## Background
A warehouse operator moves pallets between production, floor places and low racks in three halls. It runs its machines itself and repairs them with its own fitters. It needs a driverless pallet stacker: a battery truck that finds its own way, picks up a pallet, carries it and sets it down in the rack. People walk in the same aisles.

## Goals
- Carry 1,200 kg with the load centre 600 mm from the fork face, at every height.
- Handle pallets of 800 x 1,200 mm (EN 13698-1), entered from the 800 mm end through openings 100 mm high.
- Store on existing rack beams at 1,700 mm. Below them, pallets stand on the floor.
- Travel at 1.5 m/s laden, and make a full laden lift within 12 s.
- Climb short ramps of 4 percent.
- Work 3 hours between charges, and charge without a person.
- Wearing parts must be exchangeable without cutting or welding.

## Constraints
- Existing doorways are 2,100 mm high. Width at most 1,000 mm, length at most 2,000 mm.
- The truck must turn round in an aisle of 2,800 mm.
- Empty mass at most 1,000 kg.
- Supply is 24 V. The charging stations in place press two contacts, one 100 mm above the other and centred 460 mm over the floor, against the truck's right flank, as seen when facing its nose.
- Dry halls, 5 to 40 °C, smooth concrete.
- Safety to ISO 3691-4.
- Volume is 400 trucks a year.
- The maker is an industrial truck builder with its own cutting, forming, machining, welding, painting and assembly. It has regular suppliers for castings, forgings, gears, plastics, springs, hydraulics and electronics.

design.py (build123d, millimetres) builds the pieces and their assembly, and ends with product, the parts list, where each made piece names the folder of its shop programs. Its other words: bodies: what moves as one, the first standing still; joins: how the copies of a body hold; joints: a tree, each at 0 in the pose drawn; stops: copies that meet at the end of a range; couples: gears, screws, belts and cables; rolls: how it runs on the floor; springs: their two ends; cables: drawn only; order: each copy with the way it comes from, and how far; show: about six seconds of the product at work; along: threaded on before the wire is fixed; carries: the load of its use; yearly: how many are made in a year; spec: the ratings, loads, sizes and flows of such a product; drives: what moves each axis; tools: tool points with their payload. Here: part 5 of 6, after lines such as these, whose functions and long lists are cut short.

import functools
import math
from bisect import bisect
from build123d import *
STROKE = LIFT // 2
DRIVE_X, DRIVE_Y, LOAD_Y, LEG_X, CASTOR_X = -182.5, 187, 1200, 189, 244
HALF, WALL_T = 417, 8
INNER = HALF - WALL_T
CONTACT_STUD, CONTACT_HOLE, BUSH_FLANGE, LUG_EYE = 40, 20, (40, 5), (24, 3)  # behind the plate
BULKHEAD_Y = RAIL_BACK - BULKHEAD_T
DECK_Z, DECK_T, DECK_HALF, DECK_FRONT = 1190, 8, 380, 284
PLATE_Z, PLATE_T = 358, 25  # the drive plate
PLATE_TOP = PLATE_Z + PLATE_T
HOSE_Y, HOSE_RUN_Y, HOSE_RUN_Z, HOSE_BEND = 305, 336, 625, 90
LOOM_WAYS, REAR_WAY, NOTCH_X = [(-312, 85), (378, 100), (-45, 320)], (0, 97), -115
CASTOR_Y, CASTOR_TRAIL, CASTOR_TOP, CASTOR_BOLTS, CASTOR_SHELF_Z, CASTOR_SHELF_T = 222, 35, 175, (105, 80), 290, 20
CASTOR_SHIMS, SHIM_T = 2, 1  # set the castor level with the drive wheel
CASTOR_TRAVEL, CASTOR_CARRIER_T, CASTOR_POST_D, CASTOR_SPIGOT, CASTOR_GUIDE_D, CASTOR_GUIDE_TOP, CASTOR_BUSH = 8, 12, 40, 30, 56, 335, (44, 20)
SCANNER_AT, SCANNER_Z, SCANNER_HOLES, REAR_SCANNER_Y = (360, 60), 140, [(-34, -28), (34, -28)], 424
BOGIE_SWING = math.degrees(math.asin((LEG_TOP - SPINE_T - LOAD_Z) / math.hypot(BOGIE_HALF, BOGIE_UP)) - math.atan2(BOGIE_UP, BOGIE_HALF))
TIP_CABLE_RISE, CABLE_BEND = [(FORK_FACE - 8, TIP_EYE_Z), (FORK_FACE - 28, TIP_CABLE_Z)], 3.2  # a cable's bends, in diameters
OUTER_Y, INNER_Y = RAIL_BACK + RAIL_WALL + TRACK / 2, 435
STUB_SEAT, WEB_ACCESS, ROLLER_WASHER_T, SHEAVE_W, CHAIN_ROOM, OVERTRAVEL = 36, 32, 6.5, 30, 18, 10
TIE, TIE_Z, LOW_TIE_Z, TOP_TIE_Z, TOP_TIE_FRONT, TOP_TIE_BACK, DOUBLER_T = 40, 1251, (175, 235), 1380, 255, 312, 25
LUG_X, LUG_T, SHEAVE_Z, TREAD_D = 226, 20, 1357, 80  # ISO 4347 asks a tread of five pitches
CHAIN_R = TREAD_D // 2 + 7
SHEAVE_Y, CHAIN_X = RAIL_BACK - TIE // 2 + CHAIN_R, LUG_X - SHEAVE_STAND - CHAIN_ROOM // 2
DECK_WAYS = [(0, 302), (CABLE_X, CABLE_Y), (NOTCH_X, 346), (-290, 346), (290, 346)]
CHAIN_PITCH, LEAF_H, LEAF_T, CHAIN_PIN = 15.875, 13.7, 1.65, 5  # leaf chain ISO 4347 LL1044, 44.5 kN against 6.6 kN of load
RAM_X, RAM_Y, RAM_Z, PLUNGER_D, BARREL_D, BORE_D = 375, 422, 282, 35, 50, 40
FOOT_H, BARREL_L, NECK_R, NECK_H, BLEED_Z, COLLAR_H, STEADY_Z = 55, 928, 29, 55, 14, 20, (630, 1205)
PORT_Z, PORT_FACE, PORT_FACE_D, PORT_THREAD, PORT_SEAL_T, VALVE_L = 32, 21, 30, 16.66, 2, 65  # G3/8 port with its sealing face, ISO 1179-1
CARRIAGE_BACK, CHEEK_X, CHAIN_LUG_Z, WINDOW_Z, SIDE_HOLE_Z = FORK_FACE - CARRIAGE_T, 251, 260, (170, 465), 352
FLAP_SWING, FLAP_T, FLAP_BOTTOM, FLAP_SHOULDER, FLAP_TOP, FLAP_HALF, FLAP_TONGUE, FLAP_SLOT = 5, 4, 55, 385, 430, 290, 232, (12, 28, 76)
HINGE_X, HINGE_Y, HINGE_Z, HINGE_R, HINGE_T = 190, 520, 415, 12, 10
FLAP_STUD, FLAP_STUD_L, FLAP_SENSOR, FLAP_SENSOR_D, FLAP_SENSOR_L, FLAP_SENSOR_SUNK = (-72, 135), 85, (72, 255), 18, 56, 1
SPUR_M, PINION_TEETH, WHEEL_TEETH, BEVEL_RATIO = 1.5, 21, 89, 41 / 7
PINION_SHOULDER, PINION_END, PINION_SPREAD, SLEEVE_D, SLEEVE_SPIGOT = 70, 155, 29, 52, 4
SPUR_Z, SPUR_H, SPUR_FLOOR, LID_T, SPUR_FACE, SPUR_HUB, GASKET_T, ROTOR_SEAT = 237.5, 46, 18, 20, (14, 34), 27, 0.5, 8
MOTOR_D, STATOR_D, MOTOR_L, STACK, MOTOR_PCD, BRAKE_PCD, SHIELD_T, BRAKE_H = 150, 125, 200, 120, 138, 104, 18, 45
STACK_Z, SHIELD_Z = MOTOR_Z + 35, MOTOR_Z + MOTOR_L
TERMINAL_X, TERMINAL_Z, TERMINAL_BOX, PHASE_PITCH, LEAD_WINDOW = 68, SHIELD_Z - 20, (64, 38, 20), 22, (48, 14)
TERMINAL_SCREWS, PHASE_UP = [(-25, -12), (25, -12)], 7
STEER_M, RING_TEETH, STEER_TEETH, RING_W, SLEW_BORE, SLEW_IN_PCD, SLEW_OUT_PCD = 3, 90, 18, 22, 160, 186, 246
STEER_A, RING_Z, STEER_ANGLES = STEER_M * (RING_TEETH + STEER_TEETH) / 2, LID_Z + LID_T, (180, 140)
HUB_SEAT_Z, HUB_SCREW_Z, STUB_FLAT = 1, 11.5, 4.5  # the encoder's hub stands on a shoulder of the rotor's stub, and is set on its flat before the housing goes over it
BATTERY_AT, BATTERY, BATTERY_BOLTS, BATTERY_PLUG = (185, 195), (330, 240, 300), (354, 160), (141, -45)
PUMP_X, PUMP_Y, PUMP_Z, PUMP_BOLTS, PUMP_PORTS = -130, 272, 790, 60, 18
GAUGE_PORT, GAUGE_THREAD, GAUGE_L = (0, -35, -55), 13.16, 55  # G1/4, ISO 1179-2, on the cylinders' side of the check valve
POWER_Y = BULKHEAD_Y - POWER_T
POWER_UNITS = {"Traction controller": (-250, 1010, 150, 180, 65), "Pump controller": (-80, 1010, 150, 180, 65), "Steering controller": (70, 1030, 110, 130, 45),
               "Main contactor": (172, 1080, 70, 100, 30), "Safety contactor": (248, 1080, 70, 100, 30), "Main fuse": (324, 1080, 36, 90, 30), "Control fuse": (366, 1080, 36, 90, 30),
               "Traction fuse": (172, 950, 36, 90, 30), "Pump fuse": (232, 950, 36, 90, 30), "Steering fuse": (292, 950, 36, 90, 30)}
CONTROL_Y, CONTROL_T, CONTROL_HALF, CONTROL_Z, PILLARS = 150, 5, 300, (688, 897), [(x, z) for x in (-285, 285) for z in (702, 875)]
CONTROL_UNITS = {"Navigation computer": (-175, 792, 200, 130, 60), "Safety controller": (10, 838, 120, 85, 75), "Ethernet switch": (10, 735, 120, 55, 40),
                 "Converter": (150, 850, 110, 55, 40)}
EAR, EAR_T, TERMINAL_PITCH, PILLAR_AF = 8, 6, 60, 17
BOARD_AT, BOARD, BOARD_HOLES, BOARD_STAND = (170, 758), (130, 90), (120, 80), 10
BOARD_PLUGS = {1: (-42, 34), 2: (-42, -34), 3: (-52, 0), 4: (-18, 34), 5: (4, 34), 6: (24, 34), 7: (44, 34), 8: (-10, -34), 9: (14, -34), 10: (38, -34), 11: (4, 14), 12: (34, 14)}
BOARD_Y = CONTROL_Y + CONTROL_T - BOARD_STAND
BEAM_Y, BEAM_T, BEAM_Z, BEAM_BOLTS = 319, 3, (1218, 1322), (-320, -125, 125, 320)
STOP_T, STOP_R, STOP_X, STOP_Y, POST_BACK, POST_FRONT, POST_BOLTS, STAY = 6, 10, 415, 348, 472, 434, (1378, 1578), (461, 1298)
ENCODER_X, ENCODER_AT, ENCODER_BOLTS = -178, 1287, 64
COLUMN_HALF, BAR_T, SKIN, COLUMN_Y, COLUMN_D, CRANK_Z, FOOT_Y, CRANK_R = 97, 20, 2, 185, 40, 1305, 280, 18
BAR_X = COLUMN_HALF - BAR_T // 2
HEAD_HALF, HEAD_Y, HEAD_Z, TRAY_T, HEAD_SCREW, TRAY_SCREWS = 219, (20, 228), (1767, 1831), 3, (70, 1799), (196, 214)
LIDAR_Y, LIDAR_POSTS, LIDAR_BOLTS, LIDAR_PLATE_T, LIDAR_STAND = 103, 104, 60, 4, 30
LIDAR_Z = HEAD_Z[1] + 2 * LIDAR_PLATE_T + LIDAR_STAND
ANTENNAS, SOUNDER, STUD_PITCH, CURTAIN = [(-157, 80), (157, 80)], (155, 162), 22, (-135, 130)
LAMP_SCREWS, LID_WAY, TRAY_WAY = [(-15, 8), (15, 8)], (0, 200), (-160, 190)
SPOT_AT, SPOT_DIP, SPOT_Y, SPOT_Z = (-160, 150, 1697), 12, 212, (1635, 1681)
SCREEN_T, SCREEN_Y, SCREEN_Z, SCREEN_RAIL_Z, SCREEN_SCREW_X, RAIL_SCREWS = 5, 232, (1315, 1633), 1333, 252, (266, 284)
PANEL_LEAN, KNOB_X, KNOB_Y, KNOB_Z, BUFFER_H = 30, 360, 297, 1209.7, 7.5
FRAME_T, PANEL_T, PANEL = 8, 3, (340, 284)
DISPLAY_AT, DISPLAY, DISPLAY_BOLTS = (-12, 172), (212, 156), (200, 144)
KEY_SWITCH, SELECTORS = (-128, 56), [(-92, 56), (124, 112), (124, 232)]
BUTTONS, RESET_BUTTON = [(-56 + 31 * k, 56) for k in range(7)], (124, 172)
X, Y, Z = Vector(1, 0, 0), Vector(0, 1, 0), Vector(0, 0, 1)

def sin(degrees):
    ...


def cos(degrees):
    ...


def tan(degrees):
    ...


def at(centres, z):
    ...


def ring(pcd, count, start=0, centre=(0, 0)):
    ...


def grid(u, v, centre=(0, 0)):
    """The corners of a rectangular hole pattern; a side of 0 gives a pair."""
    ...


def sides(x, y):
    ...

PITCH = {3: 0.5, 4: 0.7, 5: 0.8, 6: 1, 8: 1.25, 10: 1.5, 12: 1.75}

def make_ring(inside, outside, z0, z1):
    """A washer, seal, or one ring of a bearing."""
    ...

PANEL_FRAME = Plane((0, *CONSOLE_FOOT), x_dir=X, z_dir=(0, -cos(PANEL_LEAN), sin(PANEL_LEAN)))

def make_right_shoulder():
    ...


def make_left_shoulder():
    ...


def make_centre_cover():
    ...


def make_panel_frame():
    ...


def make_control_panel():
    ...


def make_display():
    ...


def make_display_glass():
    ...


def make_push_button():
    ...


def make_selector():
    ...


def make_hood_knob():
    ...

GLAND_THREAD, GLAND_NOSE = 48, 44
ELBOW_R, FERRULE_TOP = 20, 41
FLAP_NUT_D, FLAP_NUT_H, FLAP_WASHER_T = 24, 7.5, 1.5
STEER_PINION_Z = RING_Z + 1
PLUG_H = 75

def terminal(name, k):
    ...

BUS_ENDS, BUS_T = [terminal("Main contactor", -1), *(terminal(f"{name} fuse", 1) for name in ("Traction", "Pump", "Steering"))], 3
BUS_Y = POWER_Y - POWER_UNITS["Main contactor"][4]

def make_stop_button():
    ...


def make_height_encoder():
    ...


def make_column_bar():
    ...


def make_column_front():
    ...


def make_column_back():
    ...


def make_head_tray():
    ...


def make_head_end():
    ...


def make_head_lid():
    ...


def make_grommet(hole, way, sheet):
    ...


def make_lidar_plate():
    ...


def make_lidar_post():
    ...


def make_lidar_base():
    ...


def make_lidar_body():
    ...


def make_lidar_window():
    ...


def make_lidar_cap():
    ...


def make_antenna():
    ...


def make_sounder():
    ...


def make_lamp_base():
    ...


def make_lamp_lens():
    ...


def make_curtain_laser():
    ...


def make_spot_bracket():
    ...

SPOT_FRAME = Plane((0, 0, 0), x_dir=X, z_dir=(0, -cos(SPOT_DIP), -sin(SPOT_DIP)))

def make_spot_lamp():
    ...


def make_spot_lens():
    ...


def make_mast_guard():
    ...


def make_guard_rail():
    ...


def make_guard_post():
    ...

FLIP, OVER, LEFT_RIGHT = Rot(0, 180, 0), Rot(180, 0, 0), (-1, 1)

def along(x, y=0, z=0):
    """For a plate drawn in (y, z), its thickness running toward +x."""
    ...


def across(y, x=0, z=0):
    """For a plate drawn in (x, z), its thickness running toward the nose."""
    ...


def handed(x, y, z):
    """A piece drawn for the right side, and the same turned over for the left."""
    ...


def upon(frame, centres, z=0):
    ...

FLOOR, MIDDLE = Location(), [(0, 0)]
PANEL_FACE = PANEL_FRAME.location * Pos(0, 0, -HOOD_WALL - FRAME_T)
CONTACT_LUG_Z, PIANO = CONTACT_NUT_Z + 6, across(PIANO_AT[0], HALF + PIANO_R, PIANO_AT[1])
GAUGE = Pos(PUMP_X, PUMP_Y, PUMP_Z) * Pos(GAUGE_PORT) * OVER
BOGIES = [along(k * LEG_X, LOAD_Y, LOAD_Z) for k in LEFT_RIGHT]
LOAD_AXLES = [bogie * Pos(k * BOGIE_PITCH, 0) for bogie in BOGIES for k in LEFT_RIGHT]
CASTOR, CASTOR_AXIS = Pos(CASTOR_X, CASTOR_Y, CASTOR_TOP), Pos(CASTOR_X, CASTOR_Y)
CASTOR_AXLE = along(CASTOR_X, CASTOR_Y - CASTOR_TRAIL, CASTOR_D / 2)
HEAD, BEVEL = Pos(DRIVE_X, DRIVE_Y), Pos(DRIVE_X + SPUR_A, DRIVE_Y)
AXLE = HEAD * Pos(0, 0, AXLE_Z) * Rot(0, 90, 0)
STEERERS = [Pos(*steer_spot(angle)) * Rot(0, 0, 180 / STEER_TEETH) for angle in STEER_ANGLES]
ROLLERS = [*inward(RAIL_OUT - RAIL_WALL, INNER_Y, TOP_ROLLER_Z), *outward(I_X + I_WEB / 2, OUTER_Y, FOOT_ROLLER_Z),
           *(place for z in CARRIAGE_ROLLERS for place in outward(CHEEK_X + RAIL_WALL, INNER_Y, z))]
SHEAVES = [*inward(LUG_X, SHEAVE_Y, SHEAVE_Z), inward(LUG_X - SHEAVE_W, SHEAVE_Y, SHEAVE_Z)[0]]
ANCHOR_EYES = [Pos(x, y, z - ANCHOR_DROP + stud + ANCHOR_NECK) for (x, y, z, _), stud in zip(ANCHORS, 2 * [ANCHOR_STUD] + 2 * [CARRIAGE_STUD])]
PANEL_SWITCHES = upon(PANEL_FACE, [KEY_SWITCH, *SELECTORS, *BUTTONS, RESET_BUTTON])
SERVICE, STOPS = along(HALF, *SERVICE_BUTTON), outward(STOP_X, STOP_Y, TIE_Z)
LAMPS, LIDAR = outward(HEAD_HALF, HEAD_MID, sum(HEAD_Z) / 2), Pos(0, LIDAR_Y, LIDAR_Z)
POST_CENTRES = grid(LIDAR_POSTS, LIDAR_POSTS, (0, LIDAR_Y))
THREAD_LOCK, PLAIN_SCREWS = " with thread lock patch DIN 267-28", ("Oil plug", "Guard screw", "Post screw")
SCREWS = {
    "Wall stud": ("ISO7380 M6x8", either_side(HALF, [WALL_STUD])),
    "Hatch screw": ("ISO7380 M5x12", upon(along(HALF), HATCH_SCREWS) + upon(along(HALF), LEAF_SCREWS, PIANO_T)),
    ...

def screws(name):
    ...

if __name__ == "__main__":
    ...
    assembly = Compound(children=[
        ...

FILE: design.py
        *[place * make_stop_button() for place in STOPS],  # Stop button
        across(BEAM_Y, ENCODER_X, ENCODER_AT) * make_height_encoder(),  # Height encoder-1
        *[Pos(k * BAR_X, 0, 0) * make_column_bar() for k in LEFT_RIGHT],  # Column bar
        Pos(0, 0, 0) * make_column_front(),  # Column front-1
        Pos(0, 0, 0) * make_column_back(),  # Column back-1
        Pos(0, 0, 0) * make_head_tray(),  # Head tray-1
        *[along(x) * make_head_end() for x in (-HEAD_HALF, HEAD_HALF - TRAY_T)],  # Head end
        Pos(0, 0, 0) * make_head_lid(),  # Head lid-1
        Pos(*LID_WAY, HEAD_Z[1] - SKIN) * make_grommet(20, 12, SKIN),  # Lid grommet-1
        Pos(*TRAY_WAY, HEAD_Z[0]) * make_grommet(10, 5.4, TRAY_T),  # Tray grommet-1
        *[Pos(0, LIDAR_Y, z) * make_lidar_plate() for z in (HEAD_Z[1], LIDAR_Z - LIDAR_PLATE_T)],  # Lidar plate
        *[place * make_lidar_post() for place in upon(FLOOR, POST_CENTRES, HEAD_Z[1] + LIDAR_PLATE_T)],  # Lidar post
        LIDAR * make_lidar_base(),  # Lidar base-1
        LIDAR * make_lidar_body(),  # Lidar body-1
        LIDAR * make_lidar_window(),  # Lidar window-1
        LIDAR * make_lidar_cap(),  # Lidar cap-1
        *[place * make_antenna() for place in upon(FLOOR, ANTENNAS, HEAD_Z[1])],  # Antenna
        Pos(*SOUNDER, HEAD_Z[1]) * make_sounder(),  # Sounder-1
        *[place * make_lamp_base() for place in LAMPS],  # Lamp base
        *[place * make_lamp_lens() for place in LAMPS],  # Lamp lens
        Pos(*CURTAIN, HEAD_Z[0]) * make_curtain_laser(),  # Curtain laser-1

        Pos(0, 0, 0) * make_spot_bracket(),  # Spot bracket-1
        Pos(SPOT_AT) * make_spot_lamp(),  # Spot lamp-1
        *[place * make_spot_lens() for place in upon(Pos(SPOT_AT) * SPOT_FRAME.location, sides(22, 0))],  # Spot lens
        Pos(0, 0, 0) * make_mast_guard(),  # Mast guard-1
        *[place * make_ring(6.4, 12, 0, 1.6) for place in upon(across(SCREEN_Y), sides(SCREEN_SCREW_X, SCREEN_RAIL_Z))],  # Guard washer
        *[place * make_guard_rail() for place in handed(0, 0, SCREEN_RAIL_Z)],  # Guard rail
        *[along(x) * make_guard_post() for x in (-STOP_X - SCREEN_T - TRAY_T, STOP_X + SCREEN_T)],  # Guard post

        PANEL_FRAME.location * make_left_shoulder(),  # Left shoulder-1
        PANEL_FRAME.location * make_right_shoulder(),  # Right shoulder-1
        PANEL_FRAME.location * make_centre_cover(),  # Centre cover-1
        PANEL_FACE * make_panel_frame(),  # Panel frame-1
        PANEL_FACE * Pos(0, 0, -PANEL_T) * make_control_panel(),  # Control panel-1
        PANEL_FACE * Pos(*DISPLAY_AT) * make_display(),  # Display-1
        PANEL_FACE * Pos(*DISPLAY_AT) * make_display_glass(),  # Display glass-1
        *[place * make_selector() for place in upon(PANEL_FACE, SELECTORS)],  # Selector
        PANEL_FACE * Pos(*KEY_SWITCH) * make_selector(),  # Key switch-1
        *[place * make_push_button() for place in upon(PANEL_FACE, BUTTONS)],  # Push button
        PANEL_FACE * Pos(*RESET_BUTTON) * make_push_button(),  # Reset button-1
        *[place * Pos(0, 0, -t) * make_ring(22, 28, -5, 0) for places, t in ((PANEL_SWITCHES, PANEL_T), (STOPS, STOP_T), ([SERVICE], WALL_T)) for place in places],  # Switch nut
        *[place * make_ring(8.5, 20, 0, BUFFER_H) for place in upon(FLOOR, sides(KNOB_X, KNOB_Y), DECK_Z + DECK_T)],  # Hood buffer
        *[place * make_hood_knob() for place in upon(FLOOR, sides(KNOB_X, KNOB_Y), KNOB_Z)],  # Hood knob

        *screws("Wall stud"),  # Wall stud
        *screws("Hatch screw"),  # Hatch screw
        *screws("Charger screw"),  # Charger screw
        *screws("Band screw"),  # Band screw
        *screws("Corner screw"),  # Corner screw
        *screws("Toe screw"),  # Toe screw
        *screws("Bogie screw"),  # Bogie screw
        *screws("Skirt screw"),  # Skirt screw
        *screws("Scanner screw"),  # Scanner screw
        *screws("Rear scanner screw"),  # Rear scanner screw
        *screws("Castor screw"),  # Castor screw
        *screws("Castor stop screw"),  # Castor stop screw
        *screws("Wheel screw"),  # Wheel screw
        *screws("Cover screw"),  # Cover screw
        *screws("Oil plug"),  # Oil plug
        *screws("End screw"),  # End screw
        *screws("Neck screw"),  # Neck screw
        *screws("Pinion screw"),  # Pinion screw
        *screws("Flange screw"),  # Flange screw
        *screws("Lid screw"),  # Lid screw
        *screws("Shield screw"),  # Shield screw
        *screws("Brake screw"),  # Brake screw
        *screws("Encoder screw"),  # Encoder screw
        *screws("Hub screw"),  # Hub screw
        *screws("Block screw"),  # Block screw
        *screws("Ring screw"),  # Ring screw
        *screws("Slewing screw"),  # Slewing screw
        *screws("Steering screw"),  # Steering screw
        *screws("Battery screw"),  # Battery screw
        *screws("Pump screw"),  # Pump screw
        *screws("Power screw"),  # Power screw
        *screws("Terminal screw"),  # Terminal screw
        *screws("Fan screw"),  # Fan screw
        *screws("Socket screw"),  # Socket screw
        *screws("Pillar screw"),  # Pillar screw
        *screws("Plate screw"),  # Plate screw
        *screws("Control screw"),  # Control screw
        *screws("Board screw"),  # Board screw
        *screws("Foot screw"),  # Foot screw
        *screws("Collar screw"),  # Collar screw
        *screws("Plunger screw"),  # Plunger screw
        *screws("Sheave guard screw"),  # Sheave guard screw
        *screws("Grid screw"),  # Grid screw
        *screws("Roller screw"),  # Roller screw
        *screws("Beam screw"),  # Beam screw
        *screws("Bracket screw"),  # Bracket screw
        *screws("Height screw"),  # Height screw
        *screws("Column screw"),  # Column screw
        *screws("Column foot screw"),  # Column foot screw
        *screws("Column cover screw"),  # Column cover screw
        *screws("Tray screw"),  # Tray screw
        *screws("Head screw"),  # Head screw
        *screws("Blanking screw"),  # Blanking screw
        *screws("Lamp screw"),  # Lamp screw
        *screws("Curtain screw"),  # Curtain screw
        *screws("Antenna screw"),  # Antenna screw
        *screws("Lower post screw"),  # Lower post screw
        *screws("Upper post screw"),  # Upper post screw
        *screws("Lidar screw"),  # Lidar screw
        *screws("Spot bracket screw"),  # Spot bracket screw
        *screws("Spot screw"),  # Spot screw
        *screws("Rail screw"),  # Rail screw
        *screws("Guard screw"),  # Guard screw
        *screws("Stay screw"),  # Stay screw
        *screws("Post screw"),  # Post screw
        *screws("Panel screw"),  # Panel screw
        *screws("Display screw"),  # Display screw
    ])


# ================================================================ Pieces

GREY, ORANGE, SILVER, DARK, BLACK = "#c6c9c8 paint", "#ff8200 paint", "#bfc2c3 paint", "#3f4346 paint", "#1b1c1e paint"
PLATE, SHEET, C45, GEAR_STEEL, ALUMINIUM = "structural steel S355", "steel DC01", "steel C45", "case-hardening steel 16MnCr5", "aluminium 6061-T6"
SOFT_ALUMINIUM, SHAFT_STEEL = "aluminium 5052-H32", "alloy steel 42CrMo4"

MADE = [
    (PLATE, GREY, ["Bulkhead", "Left wall", "Right wall", "Top deck", "Drive plate", "Base beam", "Castor shelf", "Castor guide", "Tip stop", "Leg cheek", "Leg spine", "Leg nose",
                   "Left outer rail", "Right outer rail", "Mast tie", "Cylinder bracket", "Cylinder steady", "Nose band", "Column bar", "Guard rail", "Head tray", "Lidar plate",
                   "Carriage plate", "Carriage cheek", "Carriage stub", "Chain lug", "Fork deck", "Fork heel", "Left inner heel", "Right inner heel", "Heel flange", "Tip plate", "Tip skirt",
                   "Flap lug", "Load grid", "Pallet flap", "Flap knuckle"]),
    (PLATE, DARK, ["Front skirt", "Skirt boss", "Left corner guard", "Right corner guard", "Toe guard", "Corner post", "Toe post", "Scanner back", "Scanner shelf", "Bogie plate"]),
    (PLATE, "#b4b7b7 paint", ["Left inner rail", "Right inner rail", "Low tie", "Top tie", "Tie doubler", "Sheave lug", "Sheave pin", "Twin sheave pin", "Roller stub", "Cylinder foot", "Cylinder barrel"]),
    (PLATE, BLACK, ["Sheave guard", "Cross beam", "Left stop bracket", "Right stop bracket", "Guard post", "Guard stay", "Spot bracket", "Cylinder neck"]),
    (SHEET, GREY, ["Socket hatch", "Hatch strip", "Column front", "Column back", "Head end", "Head lid"]),
    (SHEET, "zinc steel", ["Control plate", "Axle spacer", "Castor shim"]),
    (PLATE, "zinc steel", ["Castor carrier", "Castor post"]),
    (C45, "blackened steel", ["Bogie pin", "Load axle", "Roller pin", "Roller washer", "Castor stop", "End washer", "Sheave", "Sheave spacer", "Pinion sleeve", "Pinion spacer", "Rotor shaft", "Steering gear"]),
    (C45, "chrome", ["Plunger"]),
    (SHAFT_STEEL, "blackened steel", ["Wheel shaft", "Chain anchor", "Carriage anchor"]),
    (GEAR_STEEL, "steel", ["Spur wheel", "Motor pinion", "Steering pinion"]),
    ("free-cutting steel 11SMnPb30", "zinc steel", ["Pillar"]),
    ("cast iron", DARK, ["Gear case"]),
    ("cast iron", "cast iron", ["Cylinder gland", "Plunger collar"]),
    (PLATE, "blackened steel", ["Motor flange"]),
    (ALUMINIUM, "aluminium", ["Case cover", "Spur case", "Motor housing", "End shield", "Lidar post"]),
    (SOFT_ALUMINIUM, "aluminium", ["Power plate"]),
    (SOFT_ALUMINIUM, "#9a9ea1 paint", ["Control panel"]),
    (SOFT_ALUMINIUM, BLACK, ["Panel frame"]),
    ("copper", "copper", ["Bus bar", "Link bar"]),
    ("card", "#5d7f6b plastic", ["Lid gasket"]),
    ("foam", "#8d9092 plastic", ["Flank tape", "Notched tape"]),
    ("acetal (POM)", "black plastic", ["Contact bush"]),
    ("ABS", ORANGE, ["Left shoulder", "Right shoulder", "Left flank", "Right flank"]),
    ("ABS", SILVER, ["Centre cover"]),
    ("acrylic", "clear", ["Mast guard"]),
    ("spring steel", "steel", ["Flap spring", "Castor spring"]),
    ("FR4", "green plastic", ["Interface board"]),
]


def thread(d, start, way, length, male=False, pitch=None):
    return {"male": male, "d": d, "pitch": pitch or PITCH[d], "from": list(start), "to": list(Vector(start) + way * length)}


def tapped(d, mouths, way, depth):
    return [thread(d, mouth, way, depth) for mouth in mouths]


def bought(name, finish, grams, threads=(), material=None):
    return {"bought": name, "finish": finish, "grams": grams, **({"threads": list(threads)} if threads else {}), **({"material": material} if material else {})}


DARK_PLASTIC, BLACK_PLASTIC = "#34373a plastic", "black plastic"
SWITCH_THREAD, SENSOR_THREAD = [thread(22, (0, 0, 0), -Z, 16, True, 1.5)], lambda d, length: [thread(d, (0, 0, 0), -Z, length, True, 1)]
TERMINALS = tapped(8, at(grid(0, TERMINAL_PITCH), POWER_Y - BUS_Y), -Z, 14)
SCANNER_UNIT, CASTOR_UNIT = "safety laser scanner 24 V 4 W, 275 degrees", "swivel castor 140 x 54, polyurethane, 500 kg"
# The bevel set is a matched crown wheel and pinion without a case of its own; their teeth are left undrawn
WHEEL_UNIT, BEVEL_UNIT, MOTOR_UNIT = "drive wheel 230 x 90, polyurethane on iron", "spiral bevel gearbox set 41:7", "frameless induction motor 24 V 1.5 kW"
BRAKE_UNIT, SLEWING_UNIT = "spring-applied brake 24 V 30 W in two stages, 10 Nm empty and 16 Nm laden, with pilot and centring bore", "four-point slewing bearing 160 x 270 x 32"
STEERING_UNIT, ANGLE_UNIT = "steering servo motor 24 V 300 W with planetary gearbox 40:1 and encoder", "multi-turn absolute safety angle sensor 24 V, 16 turns by gearing, CANopen Safety"
POWER_UNIT, CHARGER_UNIT = "hydraulic pump unit with motor 24 V 3.2 kW, relief valve at 18 MPa, check valve, lowering valve and tank", "charging connector 150 A, two contacts, steel sleeves in its screw holes"
ROLLER_UNIT, SHEAVE_UNIT = "mast roller bearing 25 x 77.5 x 22", "sealed roller bearing 25 x 52 x 18"
LIDAR_UNIT, STOP_UNIT, LAMP_UNIT = "navigation lidar 24 V 8 W", "emergency stop switch 22 mm, two NC contacts", "status lamp 24 V 3 W"
DISPLAY_UNIT, SPOT_UNIT = "touchscreen 8.4 inch 24 V 10 W", "blue LED floor spot 24 V 6 W"
BATTERY_UNIT = "lithium-ion battery 24 V 206 Ah with management, protection, thermistors, a 320 A plug, and two charging ports, each switched and fused, with a wake-up input"
CONTACTOR = "contactor 24 V 400 A with mirror contact, coil 12 W"
ENCODER_UNIT, PIANO_UNIT = "magnetic safety encoder 24 V with two independent outputs, kit of hub and piloted housing, for a 10 mm shaft", "piano hinge 32 x 1 x 118, weldable steel"
G38, G14 = ({"d": d, "pitch": 1.337} for d in (PORT_THREAD, GAUGE_THREAD))

BOUGHT = {
    "Charging plate": bought(CHARGER_UNIT, DARK_PLASTIC, 800), "Charging contact": bought(CHARGER_UNIT, "copper", 200, [thread(12, (0, 0, -12), -Z, CONTACT_STUD - 12, True)], "copper"),
    "Charger sleeve": bought(CHARGER_UNIT, "zinc steel", 9, material="mild steel S235"),
    "Contact washer": {"bought": "ISO7089 M12"}, "Contact nut": {"bought": "ISO4035 M12"}, "Lug nut": {"bought": "ISO4032 M12"}, "Contact lug": bought("cable lug M12", "tin", 9, material="copper"),
    "Wall leaf": bought(PIANO_UNIT, GREY, 24, material=SHEET), "Hatch leaf": bought(PIANO_UNIT, GREY, 18, material=SHEET),
    "Hatch magnet": bought("ferrite pot magnet 20 x 6 with M3 stud, 30 N", "zinc steel", 11, [thread(3, (0, 0, 0), -Z, 5, True)]),
    "Service button": bought("push button 22 mm 24 V", BLACK_PLASTIC, 30, SWITCH_THREAD),
    "Scanner": bought(SCANNER_UNIT, "#e8c414 plastic", 480, tapped(6, at(SCANNER_HOLES, 0), Z, 14)), "Scanner window": bought(SCANNER_UNIT, BLACK_PLASTIC, 190),
    "Load wheel": bought("load wheel 85 x 65, polyurethane on steel, for two 6204 bearings", "#d9822b plastic", 1150),
    "Inner ring": {"bought": "BEARING 6204", "clearance": "C3"}, "Outer ring": {"bought": "BEARING 6204", "clearance": "C3"},
    "Castor plate": bought(CASTOR_UNIT, "zinc steel", 1150), "Castor fork": bought(CASTOR_UNIT, "zinc steel", 1500), "Castor wheel": bought(CASTOR_UNIT, "#d9822b plastic", 2600),
    "Cover seal": {"bought": "ORING 136x2.5"}, "Gland seal": {"bought": "ORING 41x2"},
    "Plug washer": bought("sealing ring DIN 7603 A 12 x 18", "copper", 2, material="copper"), "Bearing shim": bought("shim ring DIN 988 42 x 52 x 0.5", "steel", 3),
    # Lip seals are drawn as solid rings
    "Shaft seal": bought("radial shaft seal 42 x 62 x 8", "black rubber", 18, material="rubber NBR"),
    "Rotor seal": bought("radial shaft seal 20 x 40 x 7", "black rubber", 8, material="rubber FKM"),
    "Rod seal": bought("rod seal 35 x 43 x 7", "black rubber", 4, material="rubber NBR"), "Wiper": bought("wiper 35 x 43 x 5", "black rubber", 4, material="rubber NBR"),
    "Port seal": bought("bonded seal G3/8, 17.3 x 23.8 x 2", "zinc steel", 3), "Breather": bought("gearbox breather M8", "brass", 10, [thread(8, (0, 0, 0), -Z, 8, True)]),
    "Crown shim": bought("shim ring DIN 988 28 x 40 x 0.5", "steel", 3), "Roller shim": bought("shim rings DIN 988 25 x 35, pack of 1.5", "steel", 6),
    "Bogie bush": bought("wrapped PTFE bush ISO 3547 20 x 23 x 8", "bronze", 6), "Castor bush": bought("wrapped PTFE bush ISO 3547 40 x 44 x 20", "bronze", 40),
    "Axle pin": bought("spring pin ISO 8752 4 x 32", "blackened steel", 2),
    "Chain link": bought("end link of leaf chain LL1044", "blackened steel", 20), "Anchor pin": bought("hardened clevis pin ISO 2341 B 5 x 24", "steel", 4),
    "Split pin": {**bought("split pin ISO 1234 1.2 x 10", "zinc steel", 0.2), "set": True},
    "Flap stud": {"bought": f"ROD M6x{FLAP_STUD_L}"}, "Flap nut": bought("locking nut M6 with captive 24 mm washer", "zinc steel", 8, [thread(6, (0, 0, 0), Z, FLAP_NUT_H)]),
    "Crown key": bought("key DIN 6885 A 8x7x45", "steel", 19), "Spur key": bought("key DIN 6885 A 6x6x22", "steel", 6), "Steering key": bought("key DIN 6885 A 6x6x18", "steel", 5),
    "Pinion key": bought("key DIN 6885 A 5x5x16", "steel", 3), "Brake key": bought("key DIN 6885 A 5x5x16", "steel", 3),
    "Crown wheel": bought(BEVEL_UNIT, "steel", 1400), "Bevel pinion": bought(BEVEL_UNIT, "steel", 350, tapped(8, [(0, 0, PINION_END)], -Z, 14)),
    "Wheel cone": bought("taper roller bearing 30207", "steel", 210), "Wheel cup": bought("taper roller bearing 30207", "steel", 120),
    "Cover cone": bought("taper roller bearing 30205", "steel", 100), "Cover cup": bought("taper roller bearing 30205", "steel", 55),
    "Pinion cone": bought("taper roller bearing 32004", "steel", 65), "Pinion cup": bought("taper roller bearing 32004", "steel", 35),
    "Drive rim": bought(WHEEL_UNIT, DARK, 5500, material="cast iron"), "Drive tyre": bought(WHEEL_UNIT, "#d9822b plastic", 1450),
    "Neck washer": {"bought": "ISO7089 M10"}, "Neck dowel": {"bought": "ISO2338 8x20"}, "Lid dowel": {"bought": "ISO2338 8x20"}, "Flap pin": {"bought": "ISO2338 8x20"}, "Stator pin": {"bought": "ISO2338 8x16"},
    "Stator": bought(MOTOR_UNIT, "copper", 7800), "Rotor": bought(MOTOR_UNIT, "steel", 3200),
    "Pinion washer": bought("washer ISO 7093 M5", "zinc steel", 2),
    "Wave washer": bought("wave spring washer for a 47 mm bearing seat, gap type, 3.8 high free, 150 N at 2", "blackened steel", 2, material="spring steel"),
    "Brake": bought(BRAKE_UNIT, "blackened steel", 2900, tapped(4, at(sides(24, 0), BRAKE_H), -Z, 10)), "Brake disc": bought(BRAKE_UNIT, "steel", 220),
    "Motor encoder": bought(ENCODER_UNIT, BLACK_PLASTIC, 60), "Encoder hub": bought(ENCODER_UNIT, "steel", 20, tapped(3, [(9.5, 0, HUB_SCREW_Z)], -X, 4.5)),
    "Terminal block": bought("motor terminal block 200 A, three M8 studs under caps", BLACK_PLASTIC, 180),
    "Slewing inner ring": bought(SLEWING_UNIT, "steel", 3100), "Slewing outer ring": bought(SLEWING_UNIT, "steel", 4600, tapped(10, at(ring(SLEW_OUT_PCD, 6, 30), 32), -Z, 28)),
    **{name: bought(unit, BLACK, grams) for name, unit, grams in (("Steering motor", STEERING_UNIT, 5200), ("Angle sensor", ANGLE_UNIT, 520))},
    **{name: bought(unit, "steel", 300, tapped(8, [(0, 0, STEER_PINION_Z + 0.5 - PLATE_TOP)], Z, 14)) for name, unit in (("Steering shaft", STEERING_UNIT), ("Sensor shaft", ANGLE_UNIT))},
    "Roller hub": bought(ROLLER_UNIT, "steel", 170), "Roller": bought(ROLLER_UNIT, "steel", 510),
    "Sheave inner ring": bought(SHEAVE_UNIT, "steel", 75), "Sheave outer ring": bought(SHEAVE_UNIT, "steel", 100),
    "Sheave circlip": bought("circlip DIN 472 52 x 2", "blackened steel", 8, material="spring steel"),
    "Anchor nut": {"bought": "ISO4032 M12"}, "Lock nut": {"bought": "ISO4032 M12"},
    "Burst valve": bought("hose-burst valve G3/8", "zinc steel", 130, [thread(start=(0, 0, z), way=-Z, length=12, male=True, **G38) for z in (0, VALVE_L)]),
    "Hose end": bought("hose end G3/8, 90 degrees, with union nut and O-ring cone", "zinc steel", 90, [thread(start=(0, 0, 0), way=-Z, length=10, **G38)]),
    "Bleed valve": bought("bleed valve M6, taper thread", "zinc steel", 4, [thread(6, (0, 0, 0), -Z, 7, True)]),
    "Sensor nut": {"bought": "ISO4035 M12x1"}, "Clinch nut": {"bought": "CLINCH M5"},
    "Tip sensor": bought("photoelectric sensor M12 24 V", BLACK_PLASTIC, 25, SENSOR_THREAD(12, 45)),
    "Flap sensor": bought("inductive sensor M18 24 V, flush, range 10 mm, two antivalent outputs", "nickel", 50, SENSOR_THREAD(FLAP_SENSOR_D, FLAP_SENSOR_L)),
    "Flap sensor nut": bought("thin nut M18 x 1", "nickel", 8, [thread(FLAP_SENSOR_D, (0, 0, 0), Z, 4, pitch=1)]),
    "Pressure sensor": bought("safety pressure sensor G1/4, 250 bar, 24 V, two channels of 4 to 20 mA", "steel", 90, [thread(start=(0, 0, 0), way=-Z, length=12, male=True, **G14)]),
    "Battery": bought(BATTERY_UNIT, BLACK, 65400), "Battery plug": bought(BATTERY_UNIT, BLACK_PLASTIC, 600),
    "Valve block": bought(POWER_UNIT, "aluminium", 2900, tapped(10, [(0, BULKHEAD_Y - PUMP_Y, k * PUMP_BOLTS / 2) for k in LEFT_RIGHT], -Y, 20) + [thread(start=GAUGE_PORT, way=Z, length=14, **G14)]),
    "Pump motor": bought(POWER_UNIT, BLACK, 13000), "Oil tank": bought(POWER_UNIT, "white plastic", 3900), "Gear pump": bought(POWER_UNIT, "aluminium", 1200),
    "Lowering valve": bought(POWER_UNIT, BLACK_PLASTIC, 350),
    "Traction controller": bought("AC motor controller 24 V 200 A with safe torque off and precharge", DARK_PLASTIC, 2100),
    "Pump controller": bought("AC motor controller 24 V 250 A with safe torque off, precharge and valve output", DARK_PLASTIC, 2100),
    "Steering controller": bought("steering controller 24 V 50 A with safe torque off and precharge", DARK_PLASTIC, 800),
    "Main contactor": bought(CONTACTOR, BLACK_PLASTIC, 800, TERMINALS), "Safety contactor": bought(CONTACTOR, BLACK_PLASTIC, 800, TERMINALS),
    "Main fuse": bought("fuse 300 A in its holder", BLACK_PLASTIC, 150, TERMINALS), "Traction fuse": bought("fuse 150 A in its holder", BLACK_PLASTIC, 150, TERMINALS),
    "Pump fuse": bought("fuse 200 A in its holder", BLACK_PLASTIC, 150, TERMINALS), "Control fuse": bought("fuse 20 A in its holder", BLACK_PLASTIC, 140, TERMINALS),
    "Steering fuse": bought("fuse 50 A in its holder", BLACK_PLASTIC, 140, TERMINALS),
    # A lug is drawn as its eye alone
    "Cable lug": bought("cable lug M8", "tin", 5, material="copper"), "Fan": bought("fan 120 mm 24 V 4 W", BLACK_PLASTIC, 160),
    "Charging socket": bought("charging socket 24 V 120 A with two pilot contacts", BLACK_PLASTIC, 220),
    "Navigation computer": bought("navigation computer 24 V 40 W", DARK_PLASTIC, 1800), "Safety controller": bought("safety controller 24 V 6 W", "#e8c414 plastic", 550),
    "Ethernet switch": bought("Ethernet switch, 8 ports, 24 V 5 W", DARK_PLASTIC, 300), "Converter": bought("DC/DC converter 24 V to 24 V 300 W", "aluminium", 420),
    "Standoff": {"bought": "STANDOFF M3x10"},
    "Stop switch": bought(STOP_UNIT, "#e8c414 plastic", 45, SWITCH_THREAD), "Stop button": bought(STOP_UNIT, "#d42a1e plastic", 15),
    "Height encoder": bought("safety draw-wire encoder 1,250 mm, 24 V, two channels", BLACK_PLASTIC, 250),
    "Lidar base": bought(LIDAR_UNIT, "#1c8c9c plastic", 420, tapped(5, at(grid(LIDAR_BOLTS, LIDAR_BOLTS), 0), Z, 9)), "Lidar body": bought(LIDAR_UNIT, DARK_PLASTIC, 280),
    "Lidar window": bought(LIDAR_UNIT, "#8f1a14 plastic", 80), "Lidar cap": bought(LIDAR_UNIT, BLACK_PLASTIC, 30),
    "Antenna": bought("WLAN antenna", BLACK_PLASTIC, 60, tapped(4, at(grid(STUD_PITCH, 0), 0), Z, 8)),
    "Sounder": bought("sounder 24 V 2 W", BLACK_PLASTIC, 80, tapped(4, at(grid(STUD_PITCH, 0), 0), Z, 8)),
    "Lamp base": bought(LAMP_UNIT, BLACK_PLASTIC, 40, tapped(4, at(LAMP_SCREWS, 0), Z, 7)), "Lamp lens": bought(LAMP_UNIT, "#bfe3c0 plastic", 30),
    "Curtain laser": bought("obstacle sensor 24 V 3 W", BLACK_PLASTIC, 90, tapped(4, at(grid(2 * STUD_PITCH, 0), 0), -Z, 8)),
    "Spot lamp": bought(SPOT_UNIT, BLACK, 480, tapped(8, [(0, SPOT_Y - SPOT_AT[1], sum(SPOT_Z) / 2 - SPOT_AT[2])], -Y, 16)), "Spot lens": bought(SPOT_UNIT, "#1f35c8 plastic", 10),
    "Display": bought(DISPLAY_UNIT, DARK_PLASTIC, 950, tapped(4, at(grid(*DISPLAY_BOLTS), 0), Z, 6)), "Display glass": bought(DISPLAY_UNIT, "#b0b3b6 plastic", 80),
    "Selector": bought("selector switch 22 mm 24 V", BLACK_PLASTIC, 40, SWITCH_THREAD), "Push button": bought("lit push button 22 mm 24 V", "#e4e6e6 plastic", 30, SWITCH_THREAD),
    "Key switch": bought("key switch 22 mm 24 V 25 A", BLACK_PLASTIC, 60, SWITCH_THREAD), "Reset button": bought("lit push button 22 mm 24 V", "#2a63c9 plastic", 30, SWITCH_THREAD),
    "Switch nut": bought("fixing ring M22 x 1.5", BLACK_PLASTIC, 2, [thread(22, (0, 0, 0), -Z, 5, pitch=1.5)]),
    "Lid grommet": bought("cable grommet 20 x 12", "black rubber", 2, material="rubber EPDM"), "Tray grommet": bought("cable grommet 10 x 5", "black rubber", 1, material="rubber EPDM"),
    "Cable sleeve": bought("self-adhesive cable sleeve 6 x 6, bore 4.4, cut to 285", "black rubber", 7, material="rubber EPDM"),
    "Guard washer": {"bought": "ISO7089 M6"},
    "Hood buffer": bought("rubber buffer 8.5 x 20 x 7.5", "black rubber", 3, material="rubber EPDM"),
    "Hood knob": bought("knurled screw M8 x 20", BLACK_PLASTIC, 18, [thread(8, (0, 0, 0), -Z, 20, True)]),
}

PIECES = {name: {"folder": name.lower().replace(" ", "_"), "material": material, "finish": finish} for material, finish, names in MADE for name in names}
PIECES["Cylinder gland"]["threads"] = [thread(GLAND_THREAD, (0, 0, -3), -Z, 13, True, 1.5)]
PIECES["Cylinder neck"]["threads"] = [thread(GLAND_THREAD, (0, 0, NECK_H), -Z, 17, pitch=1.5)]
PIECES.update(BOUGHT, **{name: {"bought": standard + THREAD_LOCK * (name not in PLAIN_SCREWS), "finish": "blackened steel" if standard.startswith("ISO7380") else "zinc steel"}
                         for name, (standard, _) in SCREWS.items()})


# ================================================================ Bodies, joins and joints

def n(name, *numbers):
    """Copies of a piece: those with these numbers, or all of a screw's, or the only one."""
    return [f"{name}-{k}" for k in numbers or range(1, len(SCREWS.get(name, (0, [0]))[1]) + 1)]


def one(*names):
    return [copy for name in names for copy in n(name)]


def two(*names):
    return [copy for name in names for copy in n(name, 1, 2)]


def first(count, *names):
    return [copy for name in names for copy in n(name, *range(1, count + 1))]


def joined(how, piece, *others):
    return [[piece, other, how] for other in others]


SIDES = [(1, "Left"), (2, "Right")]
WHEEL_NAMES = [f"load wheel {k}" for k in range(1, 5)]
ROLLER_BODIES = [body for body in ("chassis", "inner mast", "carriage", "carriage") for _ in LEFT_RIGHT]

ANCHOR_PARTS = ("Anchor nut", "Lock nut", "Chain link", "Anchor pin", "Split pin")
HEELS, TAPES = ["Fork heel-1", "Left inner heel-1", "Right inner heel-1", "Fork heel-2"], ["Flank tape-1", "Notched tape-1"]  # from left to right

BODIES = {
    "chassis": one("Bulkhead"),
    "drive head": one("Gear case", "Case cover", "Cover seal", "Shaft seal", "Wheel cup", "Cover cup", "Cover screw", "Oil plug", "Pinion sleeve", "Neck dowel", "Spur case", "Neck screw", "Lid gasket",
                      "Motor flange", "Rotor seal", "Breather", "Flange screw", "Lid screw", "Motor housing", "Stator", "Stator pin", "Terminal block", "Block screw", "End shield", "Wave washer", "Shield screw",
                      "Brake", "Brake screw", "Motor encoder", "Encoder screw", "Steering gear", "Slewing inner ring", "Ring screw")
                  + two("Lid dowel", "Plug washer", "Pinion cup") + first(3, "Bearing shim") + first(4, "Neck washer") + n("Outer ring", 9, 10),
    "drive wheel": one("Wheel shaft", "Crown key", "Crown shim", "Crown wheel", "Wheel cone", "Cover cone", "End washer", "Drive rim", "Drive tyre", "Wheel screw") + n("End screw", 1),
    "bevel shaft": one("Bevel pinion", "Pinion spacer", "Spur key", "Spur wheel") + two("Pinion cone") + n("End washer", 2) + n("End screw", 2),
    "rotor": one("Rotor shaft", "Rotor", "Pinion key", "Brake key", "Motor pinion", "Pinion washer", "Pinion screw", "Brake disc", "Encoder hub", "Hub screw") + n("Inner ring", 9, 10),
    "steering pinion": one("Steering shaft", "Steering key", "Steering pinion") + n("End washer", 3) + n("End screw", 3),
    "sensor pinion": one("Sensor shaft") + n("Steering key", 2) + n("Steering pinion", 2) + n("End washer", 4) + n("End screw", 4),
    "castor slide": one("Castor carrier", "Castor post", "Castor stop", "Castor stop screw", "Castor plate", "Castor screw") + first(CASTOR_SHIMS, "Castor shim"),
    "castor fork": one("Castor fork"),
    "castor wheel": one("Castor wheel"),
    **{f"{side.lower()} bogie": [copy for name in ("Bogie plate", "Bogie bush", "Load axle") for copy in n(name, 2 * k - 1, 2 * k)]
       + [copy for name in ("Axle spacer", "Axle pin", "Inner ring") for copy in n(name, *range(4 * k - 3, 4 * k + 1))] for k, side in SIDES},
    **{name: n("Load wheel", k) + n("Outer ring", 2 * k - 1, 2 * k) for k, name in enumerate(WHEEL_NAMES, 1)},
    "inner mast": one("Left inner rail", "Right inner rail", "Low tie", "Top tie", "Tie doubler", "Twin sheave pin", "Sheave pin", "Sheave spacer", "Sheave guard screw", "Plunger screw", "Collar screw")
                  + first(3, "Sheave inner ring") + two("Sheave lug", "Sheave guard", "Roller stub", "Plunger", "Plunger collar") + n("Roller hub", 3, 4) + n("Roller shim", 3, 4)
                  + n("End washer", 5, 6) + n("End screw", 5, 6),
    "carriage": one("Carriage plate", "Flap sensor", "Flap sensor nut", "Load grid", "Grid screw", "Flap spring") + HEELS + first(4, "Heel flange", "Carriage stub") + two("Sensor nut", "Cable sleeve", "Carriage anchor")
                + two("Carriage cheek", "Chain lug", "Fork deck", "Tip plate", "Tip skirt", "Tip sensor", "Flap lug", "Flap pin") + n("Roller hub", 5, 6, 7, 8) + n("Roller shim", 5, 6, 7, 8)
                + [copy for name in ANCHOR_PARTS for copy in n(name, 3, 4)],
    "flap": one("Pallet flap", "Flap stud", "Flap nut") + two("Flap knuckle"),
    "hatch": one("Socket hatch", "Hatch leaf"),
    **{f"roller {k}": n("Roller", k) for k in range(1, 9)},
    **{f"sheave {k}": n("Sheave", k) + n("Sheave outer ring", k) + n("Sheave circlip", k) for k in range(1, 4)},
}

JOINS = [
    *joined("weld", "Bulkhead-1", *one("Left wall", "Right wall", "Top deck", "Drive plate", "Base beam", "Castor shelf", "Left outer rail", "Right outer rail")),
    *joined("weld", "Base beam-1", *first(4, "Leg cheek"), *one("Left outer rail", "Right outer rail")),
    ["Castor shelf-1", "Castor guide-1", "weld"], ["Castor carrier-1", "Castor post-1", "weld"], *joined("press", "Castor guide-1", *two("Castor bush")),
    *joined("weld", "Top tie-1", "Tie doubler-1", *two("Sheave lug")), *joined("weld", "Tie doubler-1", *two("Sheave lug")),
    ["Sheave lug-1", "Twin sheave pin-1", "weld"], ["Sheave lug-2", "Sheave pin-1", "weld"],
    *joined("weld", "Carriage plate-1", *HEELS, *two("Carriage cheek", "Chain lug", "Fork deck", "Flap lug")),
    *joined("weld", "Pallet flap-1", *two("Flap knuckle")), *joined("weld", "Front skirt-1", *two("Skirt boss")), ["Socket hatch-1", "Hatch leaf-1", "weld"],
    *joined("weld", "Column back-1", *two("Column bar")), *joined("weld", "Head tray-1", *two("Head end")),
    *joined("glue", "Centre cover-1", *one("Left shoulder", "Right shoulder", "Panel frame")),
    *joined("press", "Control plate-1", *first(4, "Standoff")), *joined("press", "Head tray-1", *first(4, "Clinch nut")), *joined("press", "Cross beam-1", *n("Clinch nut", 5, 6)),
    *joined("press", "Gear case-1", *one("Shaft seal", "Wheel cup", "Neck dowel")), *joined("press", "Case cover-1", "Cover cup-1"), *joined("press", "Wheel shaft-1", *one("Wheel cone", "Cover cone")),
    *joined("press", "Pinion sleeve-1", *two("Pinion cup")), *joined("press", "Bevel pinion-1", *two("Pinion cone")),
    *joined("press", "Spur case-1", *two("Lid dowel")), *joined("press", "Motor housing-1", *one("Stator", "Stator pin")),
    *joined("press", "Rotor shaft-1", "Rotor-1", *n("Inner ring", 9, 10)), *joined("press", "Motor flange-1", "Outer ring-9", "Rotor seal-1"),
]
for k, side in SIDES:
    both_of, heels = lambda name: n(name, 2 * k - 1, 2 * k), HEELS[2 * k - 2:2 * k]
    JOINS += [
        *joined("weld", f"{side} wall-1", "Drive plate-1", f"Tip stop-{k}"), *joined("glue", TAPES[k - 1], f"{side} wall-1", f"{side} flank-1"),
        *joined("weld", f"{side} outer rail-1", "Mast tie-1", f"Cylinder bracket-{k}", *n("Cylinder steady", k, 2 + k)), [f"{side} outer rail-1", f"Roller pin-{k}", "press"],
        *[join for web in ("spine", "nose") for join in joined("weld", f"Leg {web}-{k}", *both_of("Leg cheek"))],
        *[[plate, bush, "press"] for plate, bush in zip(both_of("Bogie plate"), both_of("Bogie bush"))],
        *[join for w in (2 * k - 1, 2 * k) for plate, pin in zip(both_of("Bogie plate"), n("Axle pin", 2 * w - 1, 2 * w)) for join in joined("press", pin, plate, f"Load axle-{w}")],
        [f"Toe guard-{k}", f"Scanner back-{k}", "weld"], *joined("weld", f"Scanner shelf-{k}", f"{side} corner guard-1", f"Toe post-{k}", *both_of("Corner post")),
        *joined("weld", f"{side} inner rail-1", "Low tie-1", "Top tie-1", "Tie doubler-1", f"Roller stub-{k}"),
        *joined("weld", f"Cylinder barrel-{k}", f"Cylinder foot-{k}", f"Cylinder neck-{k}"),
        *joined("weld", f"Fork deck-{k}", f"Tip plate-{k}", *heels, *both_of("Heel flange")), [f"Tip plate-{k}", f"Tip skirt-{k}", "weld"],
        *[[heel, flange, "weld"] for heel, flange in zip(heels, both_of("Heel flange"))],
        *joined("glue", f"Cable sleeve-{k}", f"{side} inner heel-1", "Carriage plate-1"),
        [f"Flap lug-{k}", f"Flap pin-{k}", "press"], *joined("weld", f"Carriage cheek-{k}", f"Chain lug-{k}", *n("Carriage stub", k, 2 + k)),
    ]
JOINS += [[f"Load wheel-{(k + 1) // 2}", f"Outer ring-{k}", "press"] for k in range(1, 9)]
JOINS += [[pin, f"Roller hub-{k}", "press"] for k, pin in enumerate(two("Roller pin", "Roller stub") + first(4, "Carriage stub"), 1)]
JOINS += [[f"Sheave-{k}", f"{name}-{k}", how] for k in (1, 2, 3) for name, how in (("Sheave outer ring", "press"), ("Sheave circlip", "snap"))]


def way_of(place):
    return Plane(place).z_dir


def hinge(name, on, moves, place, axis=None, **more):
    return {"name": name, "type": "hinge", "on": on, "moves": moves, "at": list(place.position), "axis": list(axis or way_of(place)), **more}


JOINTS = [
    hinge("steering", "chassis", "drive head", HEAD * Pos(0, 0, RING_Z + RING_W), range=[-90, 90]),
    hinge("traction", "drive head", "drive wheel", AXLE),
    hinge("bevel shaft", "drive head", "bevel shaft", BEVEL * Pos(0, 0, SPUR_Z)),
    hinge("rotor", "drive head", "rotor", HEAD * Pos(0, 0, STACK_Z)),
    hinge("steering pinion", "chassis", "steering pinion", STEERERS[0] * Pos(0, 0, PLATE_Z)),
    hinge("sensor pinion", "chassis", "sensor pinion", STEERERS[1] * Pos(0, 0, PLATE_Z)),
    {"name": "castor spring", "type": "slide", "on": "chassis", "moves": "castor slide", "at": [CASTOR_X, CASTOR_Y, CASTOR_SHELF_Z], "axis": [0, 0, 1], "range": [0, CASTOR_TRAVEL]},
    hinge("castor swivel", "castor slide", "castor fork", CASTOR),
    hinge("castor wheel", "castor fork", "castor wheel", CASTOR_AXLE),
    *[hinge(f"{side.lower()} bogie", "chassis", f"{side.lower()} bogie", BOGIES[k - 1], range=[-BOGIE_SWING, BOGIE_SWING]) for k, side in SIDES],
    *[hinge(name, f"{SIDES[k // 2][1].lower()} bogie", name, LOAD_AXLES[k]) for k, name in enumerate(WHEEL_NAMES)],
    {"name": "lift", "type": "slide", "on": "chassis", "moves": "inner mast", "at": [0, INNER_Y, TIE_Z], "axis": [0, 0, 1], "range": [0, STROKE]},
    {"name": "carriage", "type": "slide", "on": "inner mast", "moves": "carriage", "at": [0, INNER_Y, CHAIN_LUG_Z], "axis": [0, 0, 1], "range": [0, STROKE + OVERTRAVEL]},
    hinge("flap", "carriage", "flap", along(0, HINGE_Y, HINGE_Z), -X, range=[0, FLAP_SWING]),
    hinge("hatch", "chassis", "hatch", PIANO, range=[0, 180], holds_by="hand"),
    *[hinge(f"roller {k}", body, f"roller {k}", place, X) for k, (body, place) in enumerate(zip(ROLLER_BODIES, ROLLERS), 1)],
    *[hinge(f"sheave {k}", "inner mast", f"sheave {k}", place, X) for k, place in enumerate(SHEAVES, 1)],
]

STOPS_AT = [
    ("lift", 0, "Right inner rail-1", "Base beam-1"), ("lift", STROKE, "Plunger collar-2", "Cylinder gland-2"),
    ("carriage", 0, "Carriage cheek-2", "Low tie-1"), ("carriage", STROKE + OVERTRAVEL, "Carriage cheek-2", "Sheave guard-2"),
    ("flap", 0, "Flap nut-1", "Carriage plate-1"), ("flap", FLAP_SWING, "Pallet flap-1", "Carriage plate-1"),
    ("hatch", 0, "Socket hatch-1", "Hatch magnet-1"), ("hatch", 180, "Hatch leaf-1", "Hatch screw-5"),
    ("castor spring", 0, "Castor stop-1", "Castor guide-1"), ("castor spring", CASTOR_TRAVEL, "Castor carrier-1", "Castor guide-1"),
    *[(f"{side.lower()} bogie", angle, f"Bogie plate-{2 * k}", f"{web}-{k}") for k, side in SIDES for angle, web in ((-BOGIE_SWING, "Leg spine"), (BOGIE_SWING, "Leg nose"))],
]

COUPLES = [
    {"follows": "bevel shaft", "drive": "traction", "ratio": BEVEL_RATIO, "between": ["Bevel pinion-1", "Crown wheel-1"], "unit": True},
    {"follows": "rotor", "drive": "bevel shaft", "ratio": -WHEEL_TEETH / PINION_TEETH, "between": ["Motor pinion-1", "Spur wheel-1"]},
    *[{"follows": name, "drive": "steering", "ratio": -RING_TEETH / STEER_TEETH, "between": [f"Steering pinion-{k}", "Steering gear-1"]}
      for k, name in enumerate(("steering pinion", "sensor pinion"), 1)],
    {"follows": "carriage", "drive": "lift", "ratio": 1, "cable": True},
]


# ================================================================ Chains, hoses and cables
# Supply rails, two-pole, without chassis return:
#   Battery 24 V, 300 A peak, which the controllers share by CAN (50 mm2) -> battery plug, 320 A -> main fuse 300 A -> safety contactor -> main contactor -> bus bar
#     -> fuse 150 A -> traction controller, 200 A -> three phases (25 mm2) to the terminal block, and its tails to the stator; the encoder's first output has a cable to it
#     -> fuse 50 A -> steering controller, 50 A (6 mm2) -> motor cable and encoder cable of the steering motor
#     -> fuse 200 A -> pump controller, 250 A (155 A at rated lift) -> three phases (25 mm2) to the pump motor; its valve output, 2 A, to the lowering valve
#   Main fuse -> fuse 20 A (9.4 A on a low battery) -> key switch -> converter, 24 V 12.5 A (7.4 A) -> interface board, with two blade fuses:
#     5 A (2.7 A) -> computer, Ethernet switch; 7.5 A (4.8 A) -> safety controller, contactors, controllers' logic, fan, lamps, sounder, spot
#   Charging contacts and charging socket, 120 A -> a fused port each on the battery. Its management needs neither key nor computer: a charger's test voltage on the
#     contacts, or the plug's on the socket's pilot contacts, wakes and feeds it, even on a pack that has cut off, and it then closes that port alone. Its interlock
#     contact to the safety controller opens while a plug is in or a port is closed, and bars driving.
# Stop circuit, ISO 3691-4 PL d: the safety controller's two safe outputs run through both stop buttons; each then feeds one contactor's coil and one channel of the
# controllers' safe torque off, which also shuts the lowering valve. Both channels and the contactors' mirror contacts are read back, and a welded contact bars the reset.
# The controllers precharge from their logic supply before the contactors close. The safety controller feeds the brake's two coils itself, from two-pole safe outputs.
# With the encoder's second output, the angle sensor and the height encoder it chooses the scanners' fields and limits speed. At the travelling lift, 264 to 300:
#   2 m/s empty and 1.7 laden, nose first; 1.1 forks first; in a bend no more than gives 1 m/s2 sideways, where the laden truck tips at 2.3.
#   Above it, or with the height unknown: 0.3 m/s, ramps of 0.3 m/s2 and the brake's first stage alone; that is 0.1 m/s2 sideways at full lock, where 1,200 kg at full lift tips at 0.97.
#   Under it: 0.3 m/s, since the carriage hides the rear scanner and the tip sensors take over.
# The truck counts as laden unless the flap is out and both channels of the pressure sensor read under 30 bar (19 empty, 146 at rated load). The flap sensor's outputs are
# opposed and the pressure sensor's have a live zero, so that a broken wire reads as laden. 'Pallet home' is the flap in; weight without it stops the lift.
# Scanners, obstacle sensor, angle sensor, height encoder, pressure sensor, flap and tip sensors, service button, selectors, reset button -> safety controller.
# Push buttons -> touchscreen. Lidar, touchscreen -> Ethernet switch. Antennas -> computer.
# Each of these cables carries supply and signals. Small plugs and clips are left undrawn, and the leaf chains are drawn round between their end links

RED, WIRE, PHASE = "#b3231c rubber", "black rubber", "#e0701a rubber"


def cable(d, finish, *corners, bend=0):
    """A run through corner points, bent to three diameters or a wider radius; a body's name stands before the points that it carries."""
    body, points = "chassis", []
    for corner in corners:
        body, points = (corner, points) if isinstance(corner, str) else (body, [*points, (body, Vector(corner))])
    legs = [b - a for (_, a), (_, b) in zip(points, points[1:])]
    room = [leg.length / (1.01 if k in (0, len(legs) - 1) else 2.02) for k, leg in enumerate(legs)]
    through = [(*points[0], legs[0])]
    for k, (body, corner) in enumerate(points[1:-1]):
        cut = min(max(max(CABLE_BEND * d, bend) * tan(legs[k].get_angle(legs[k + 1]) / 2), d), room[k], room[k + 1])
        through += [(body, corner - legs[k].normalized() * cut, legs[k]), (body, corner + legs[k + 1].normalized() * cut, legs[k + 1])]
    return {"d": d, "finish": finish, "through": [[body, [round(v, 2) for v in point], [round(v, 4) for v in way.normalized()]] for body, point, way in [*through, (*points[-1], legs[-1])]]}


def over_sheave(x):
    return ["inner mast", *((x, SHEAVE_Y - CHAIN_R / cos(15) * cos(a), SHEAVE_Z + CHAIN_R / cos(15) * sin(a)) for a in range(15, 180, 30))]


def stud(name, k, out, studs=5):
    """From a controller's terminal straight out to y = out."""
    x, z, _, h, depth = POWER_UNITS[name]
    return [(x + (k - (studs - 1) / 2) * 26, y, z + 20 - h / 2) for y in (POWER_Y - depth - 10, out)]


def lug(name, k, out):
    x, z = terminal(name, k)
    return [(x, y, z) for y in (BUS_Y - BUS_T - 8, out)]


def signal(name, dx, out):
    """From a unit's signal socket straight out to y = out."""
    (x, z, _, h, depth), base = (POWER_UNITS[name], POWER_Y) if name in POWER_UNITS else (CONTROL_UNITS[name], CONTROL_Y)
    return [(x + dx, y, z + h / 2 - 17) for y in (base - depth - 10, out)]


def plug(number, out):
    x, z = BOARD_PLUGS[number]
    return [(BOARD_AT[0] + x, y, BOARD_AT[1] + z) for y in (BOARD_Y - 12, out)]


def over_plate(start, z):
    """Up from a socket, and back over the control plate."""
    x, y, _ = start[-1]
    return [*start, (x, y, z), (x, 180, z)]


def pole(k, height, poles):
    x, y = (a + b for a, b in zip(BATTERY_AT, poles[k > 0]))
    return [(x, y, PLATE_TOP + BATTERY[2]), (x, y, height)]


def battery_lead(k, height):
    x, y = (a + b for a, b in zip(BATTERY_AT, BATTERY_PLUG))
    return [(x, y + 22 * k, z) for z in (PLATE_TOP + BATTERY[2] + PLUG_H, height)]


def to_head(x):
    """Through the deck and up the column."""
    return [(x, 200, 1120), (x, DECK_WAYS[0][1], 1160), (x, DECK_WAYS[0][1], CRANK_Z + COLUMN_D / 2), (x, COLUMN_Y + 17, CRANK_Z + COLUMN_D / 2), (x, COLUMN_Y + 17, HEAD_SCREW[1] - 4)]


def from_head(r, angle, z, out, top):
    """Out of the steered motor, and up in a slack loop."""
    spot = lambda radius, height: (DRIVE_X + radius * cos(angle), DRIVE_Y + radius * sin(angle), height)
    return ["drive head", spot(r, z), spot(out, z), spot(out, top), "chassis"]


def phase(k):
    """From a stud of the motor's terminal block, up in a slack loop."""
    return ["drive head", *((DRIVE_X + TERMINAL_X + TERMINAL_BOX[2] + 7, DRIVE_Y + k * PHASE_PITCH, z) for z in (TERMINAL_Z + PHASE_UP + 8, 600)), "chassis"]


def through_plate(k, dx, top):
    x, y = LOOM_WAYS[k]
    return [(x + dx, y, PLATE_Z - 30), (x + dx, y, top)]


def panel_point(x, y, depth):
    return (PANEL_FACE * Pos(x, y, -depth)).position


CONTACT_LUG_X, GAUGE_END = INNER - CONTACT_LUG_Z - LUG_EYE[1] / 2, (GAUGE * Pos(0, 0, GAUGE_L)).position
CHAIN_END, HEAD_WIRE_Z, PORTS_Z = Z * (CHAIN_PITCH + CHAIN_PIN / 2), HEAD_SCREW[1] - 4, PUMP_Z - 71
CABLES = [
    *[cable(13, "blackened steel", tie.position + CHAIN_END, *over_sheave(tie.position.X), "carriage", lug.position + CHAIN_END) for tie, lug in zip(ANCHOR_EYES, ANCHOR_EYES[2:])],
    cable(1, "steel", (ENCODER_X, BEAM_Y - 24, ENCODER_AT + 22), "inner mast", (ENCODER_X, BEAM_Y - 24, TOP_TIE_Z - DOUBLER_T)),
    *[cable(16, WIRE, *((PUMP_X + k * PUMP_PORTS, HOSE_RUN_Y, z) for z in (PORTS_Z, HOSE_RUN_Z)), (k * RAM_X, HOSE_RUN_Y, HOSE_RUN_Z),
            *((k * RAM_X, HOSE_Y, z) for z in (PLATE_TOP + 30, RAM_Z + PORT_Z + FERRULE_TOP)), bend=HOSE_BEND) for k in LEFT_RIGHT],

    cable(13, RED, *battery_lead(1, 900), *lug("Main fuse", 1, 235)[::-1]),
    cable(13, WIRE, *battery_lead(-1, 985), (70, 200, 980), *stud("Pump controller", 4, 200)[::-1]),
    cable(11, WIRE, *stud("Pump controller", 4, 236), (-28, 236, 1030), (-198, 236, 1030), *stud("Traction controller", 4, 236)[::-1]),
    cable(11, RED, *lug("Traction fuse", -1, 205), (-120, 205, 905), *stud("Traction controller", 3, 205)[::-1]),
    cable(11, RED, *lug("Pump fuse", -1, 225), (150, 225, 960), *stud("Pump controller", 3, 225)[::-1]),
    cable(6, RED, *lug("Steering fuse", -1, 290), (270, 260, 940), (150, 260, 940), *stud("Steering controller", 2, 260, 3)[::-1]),
    cable(6, WIRE, *stud("Pump controller", 4, 250), *stud("Steering controller", 0, 250, 3)[::-1]),
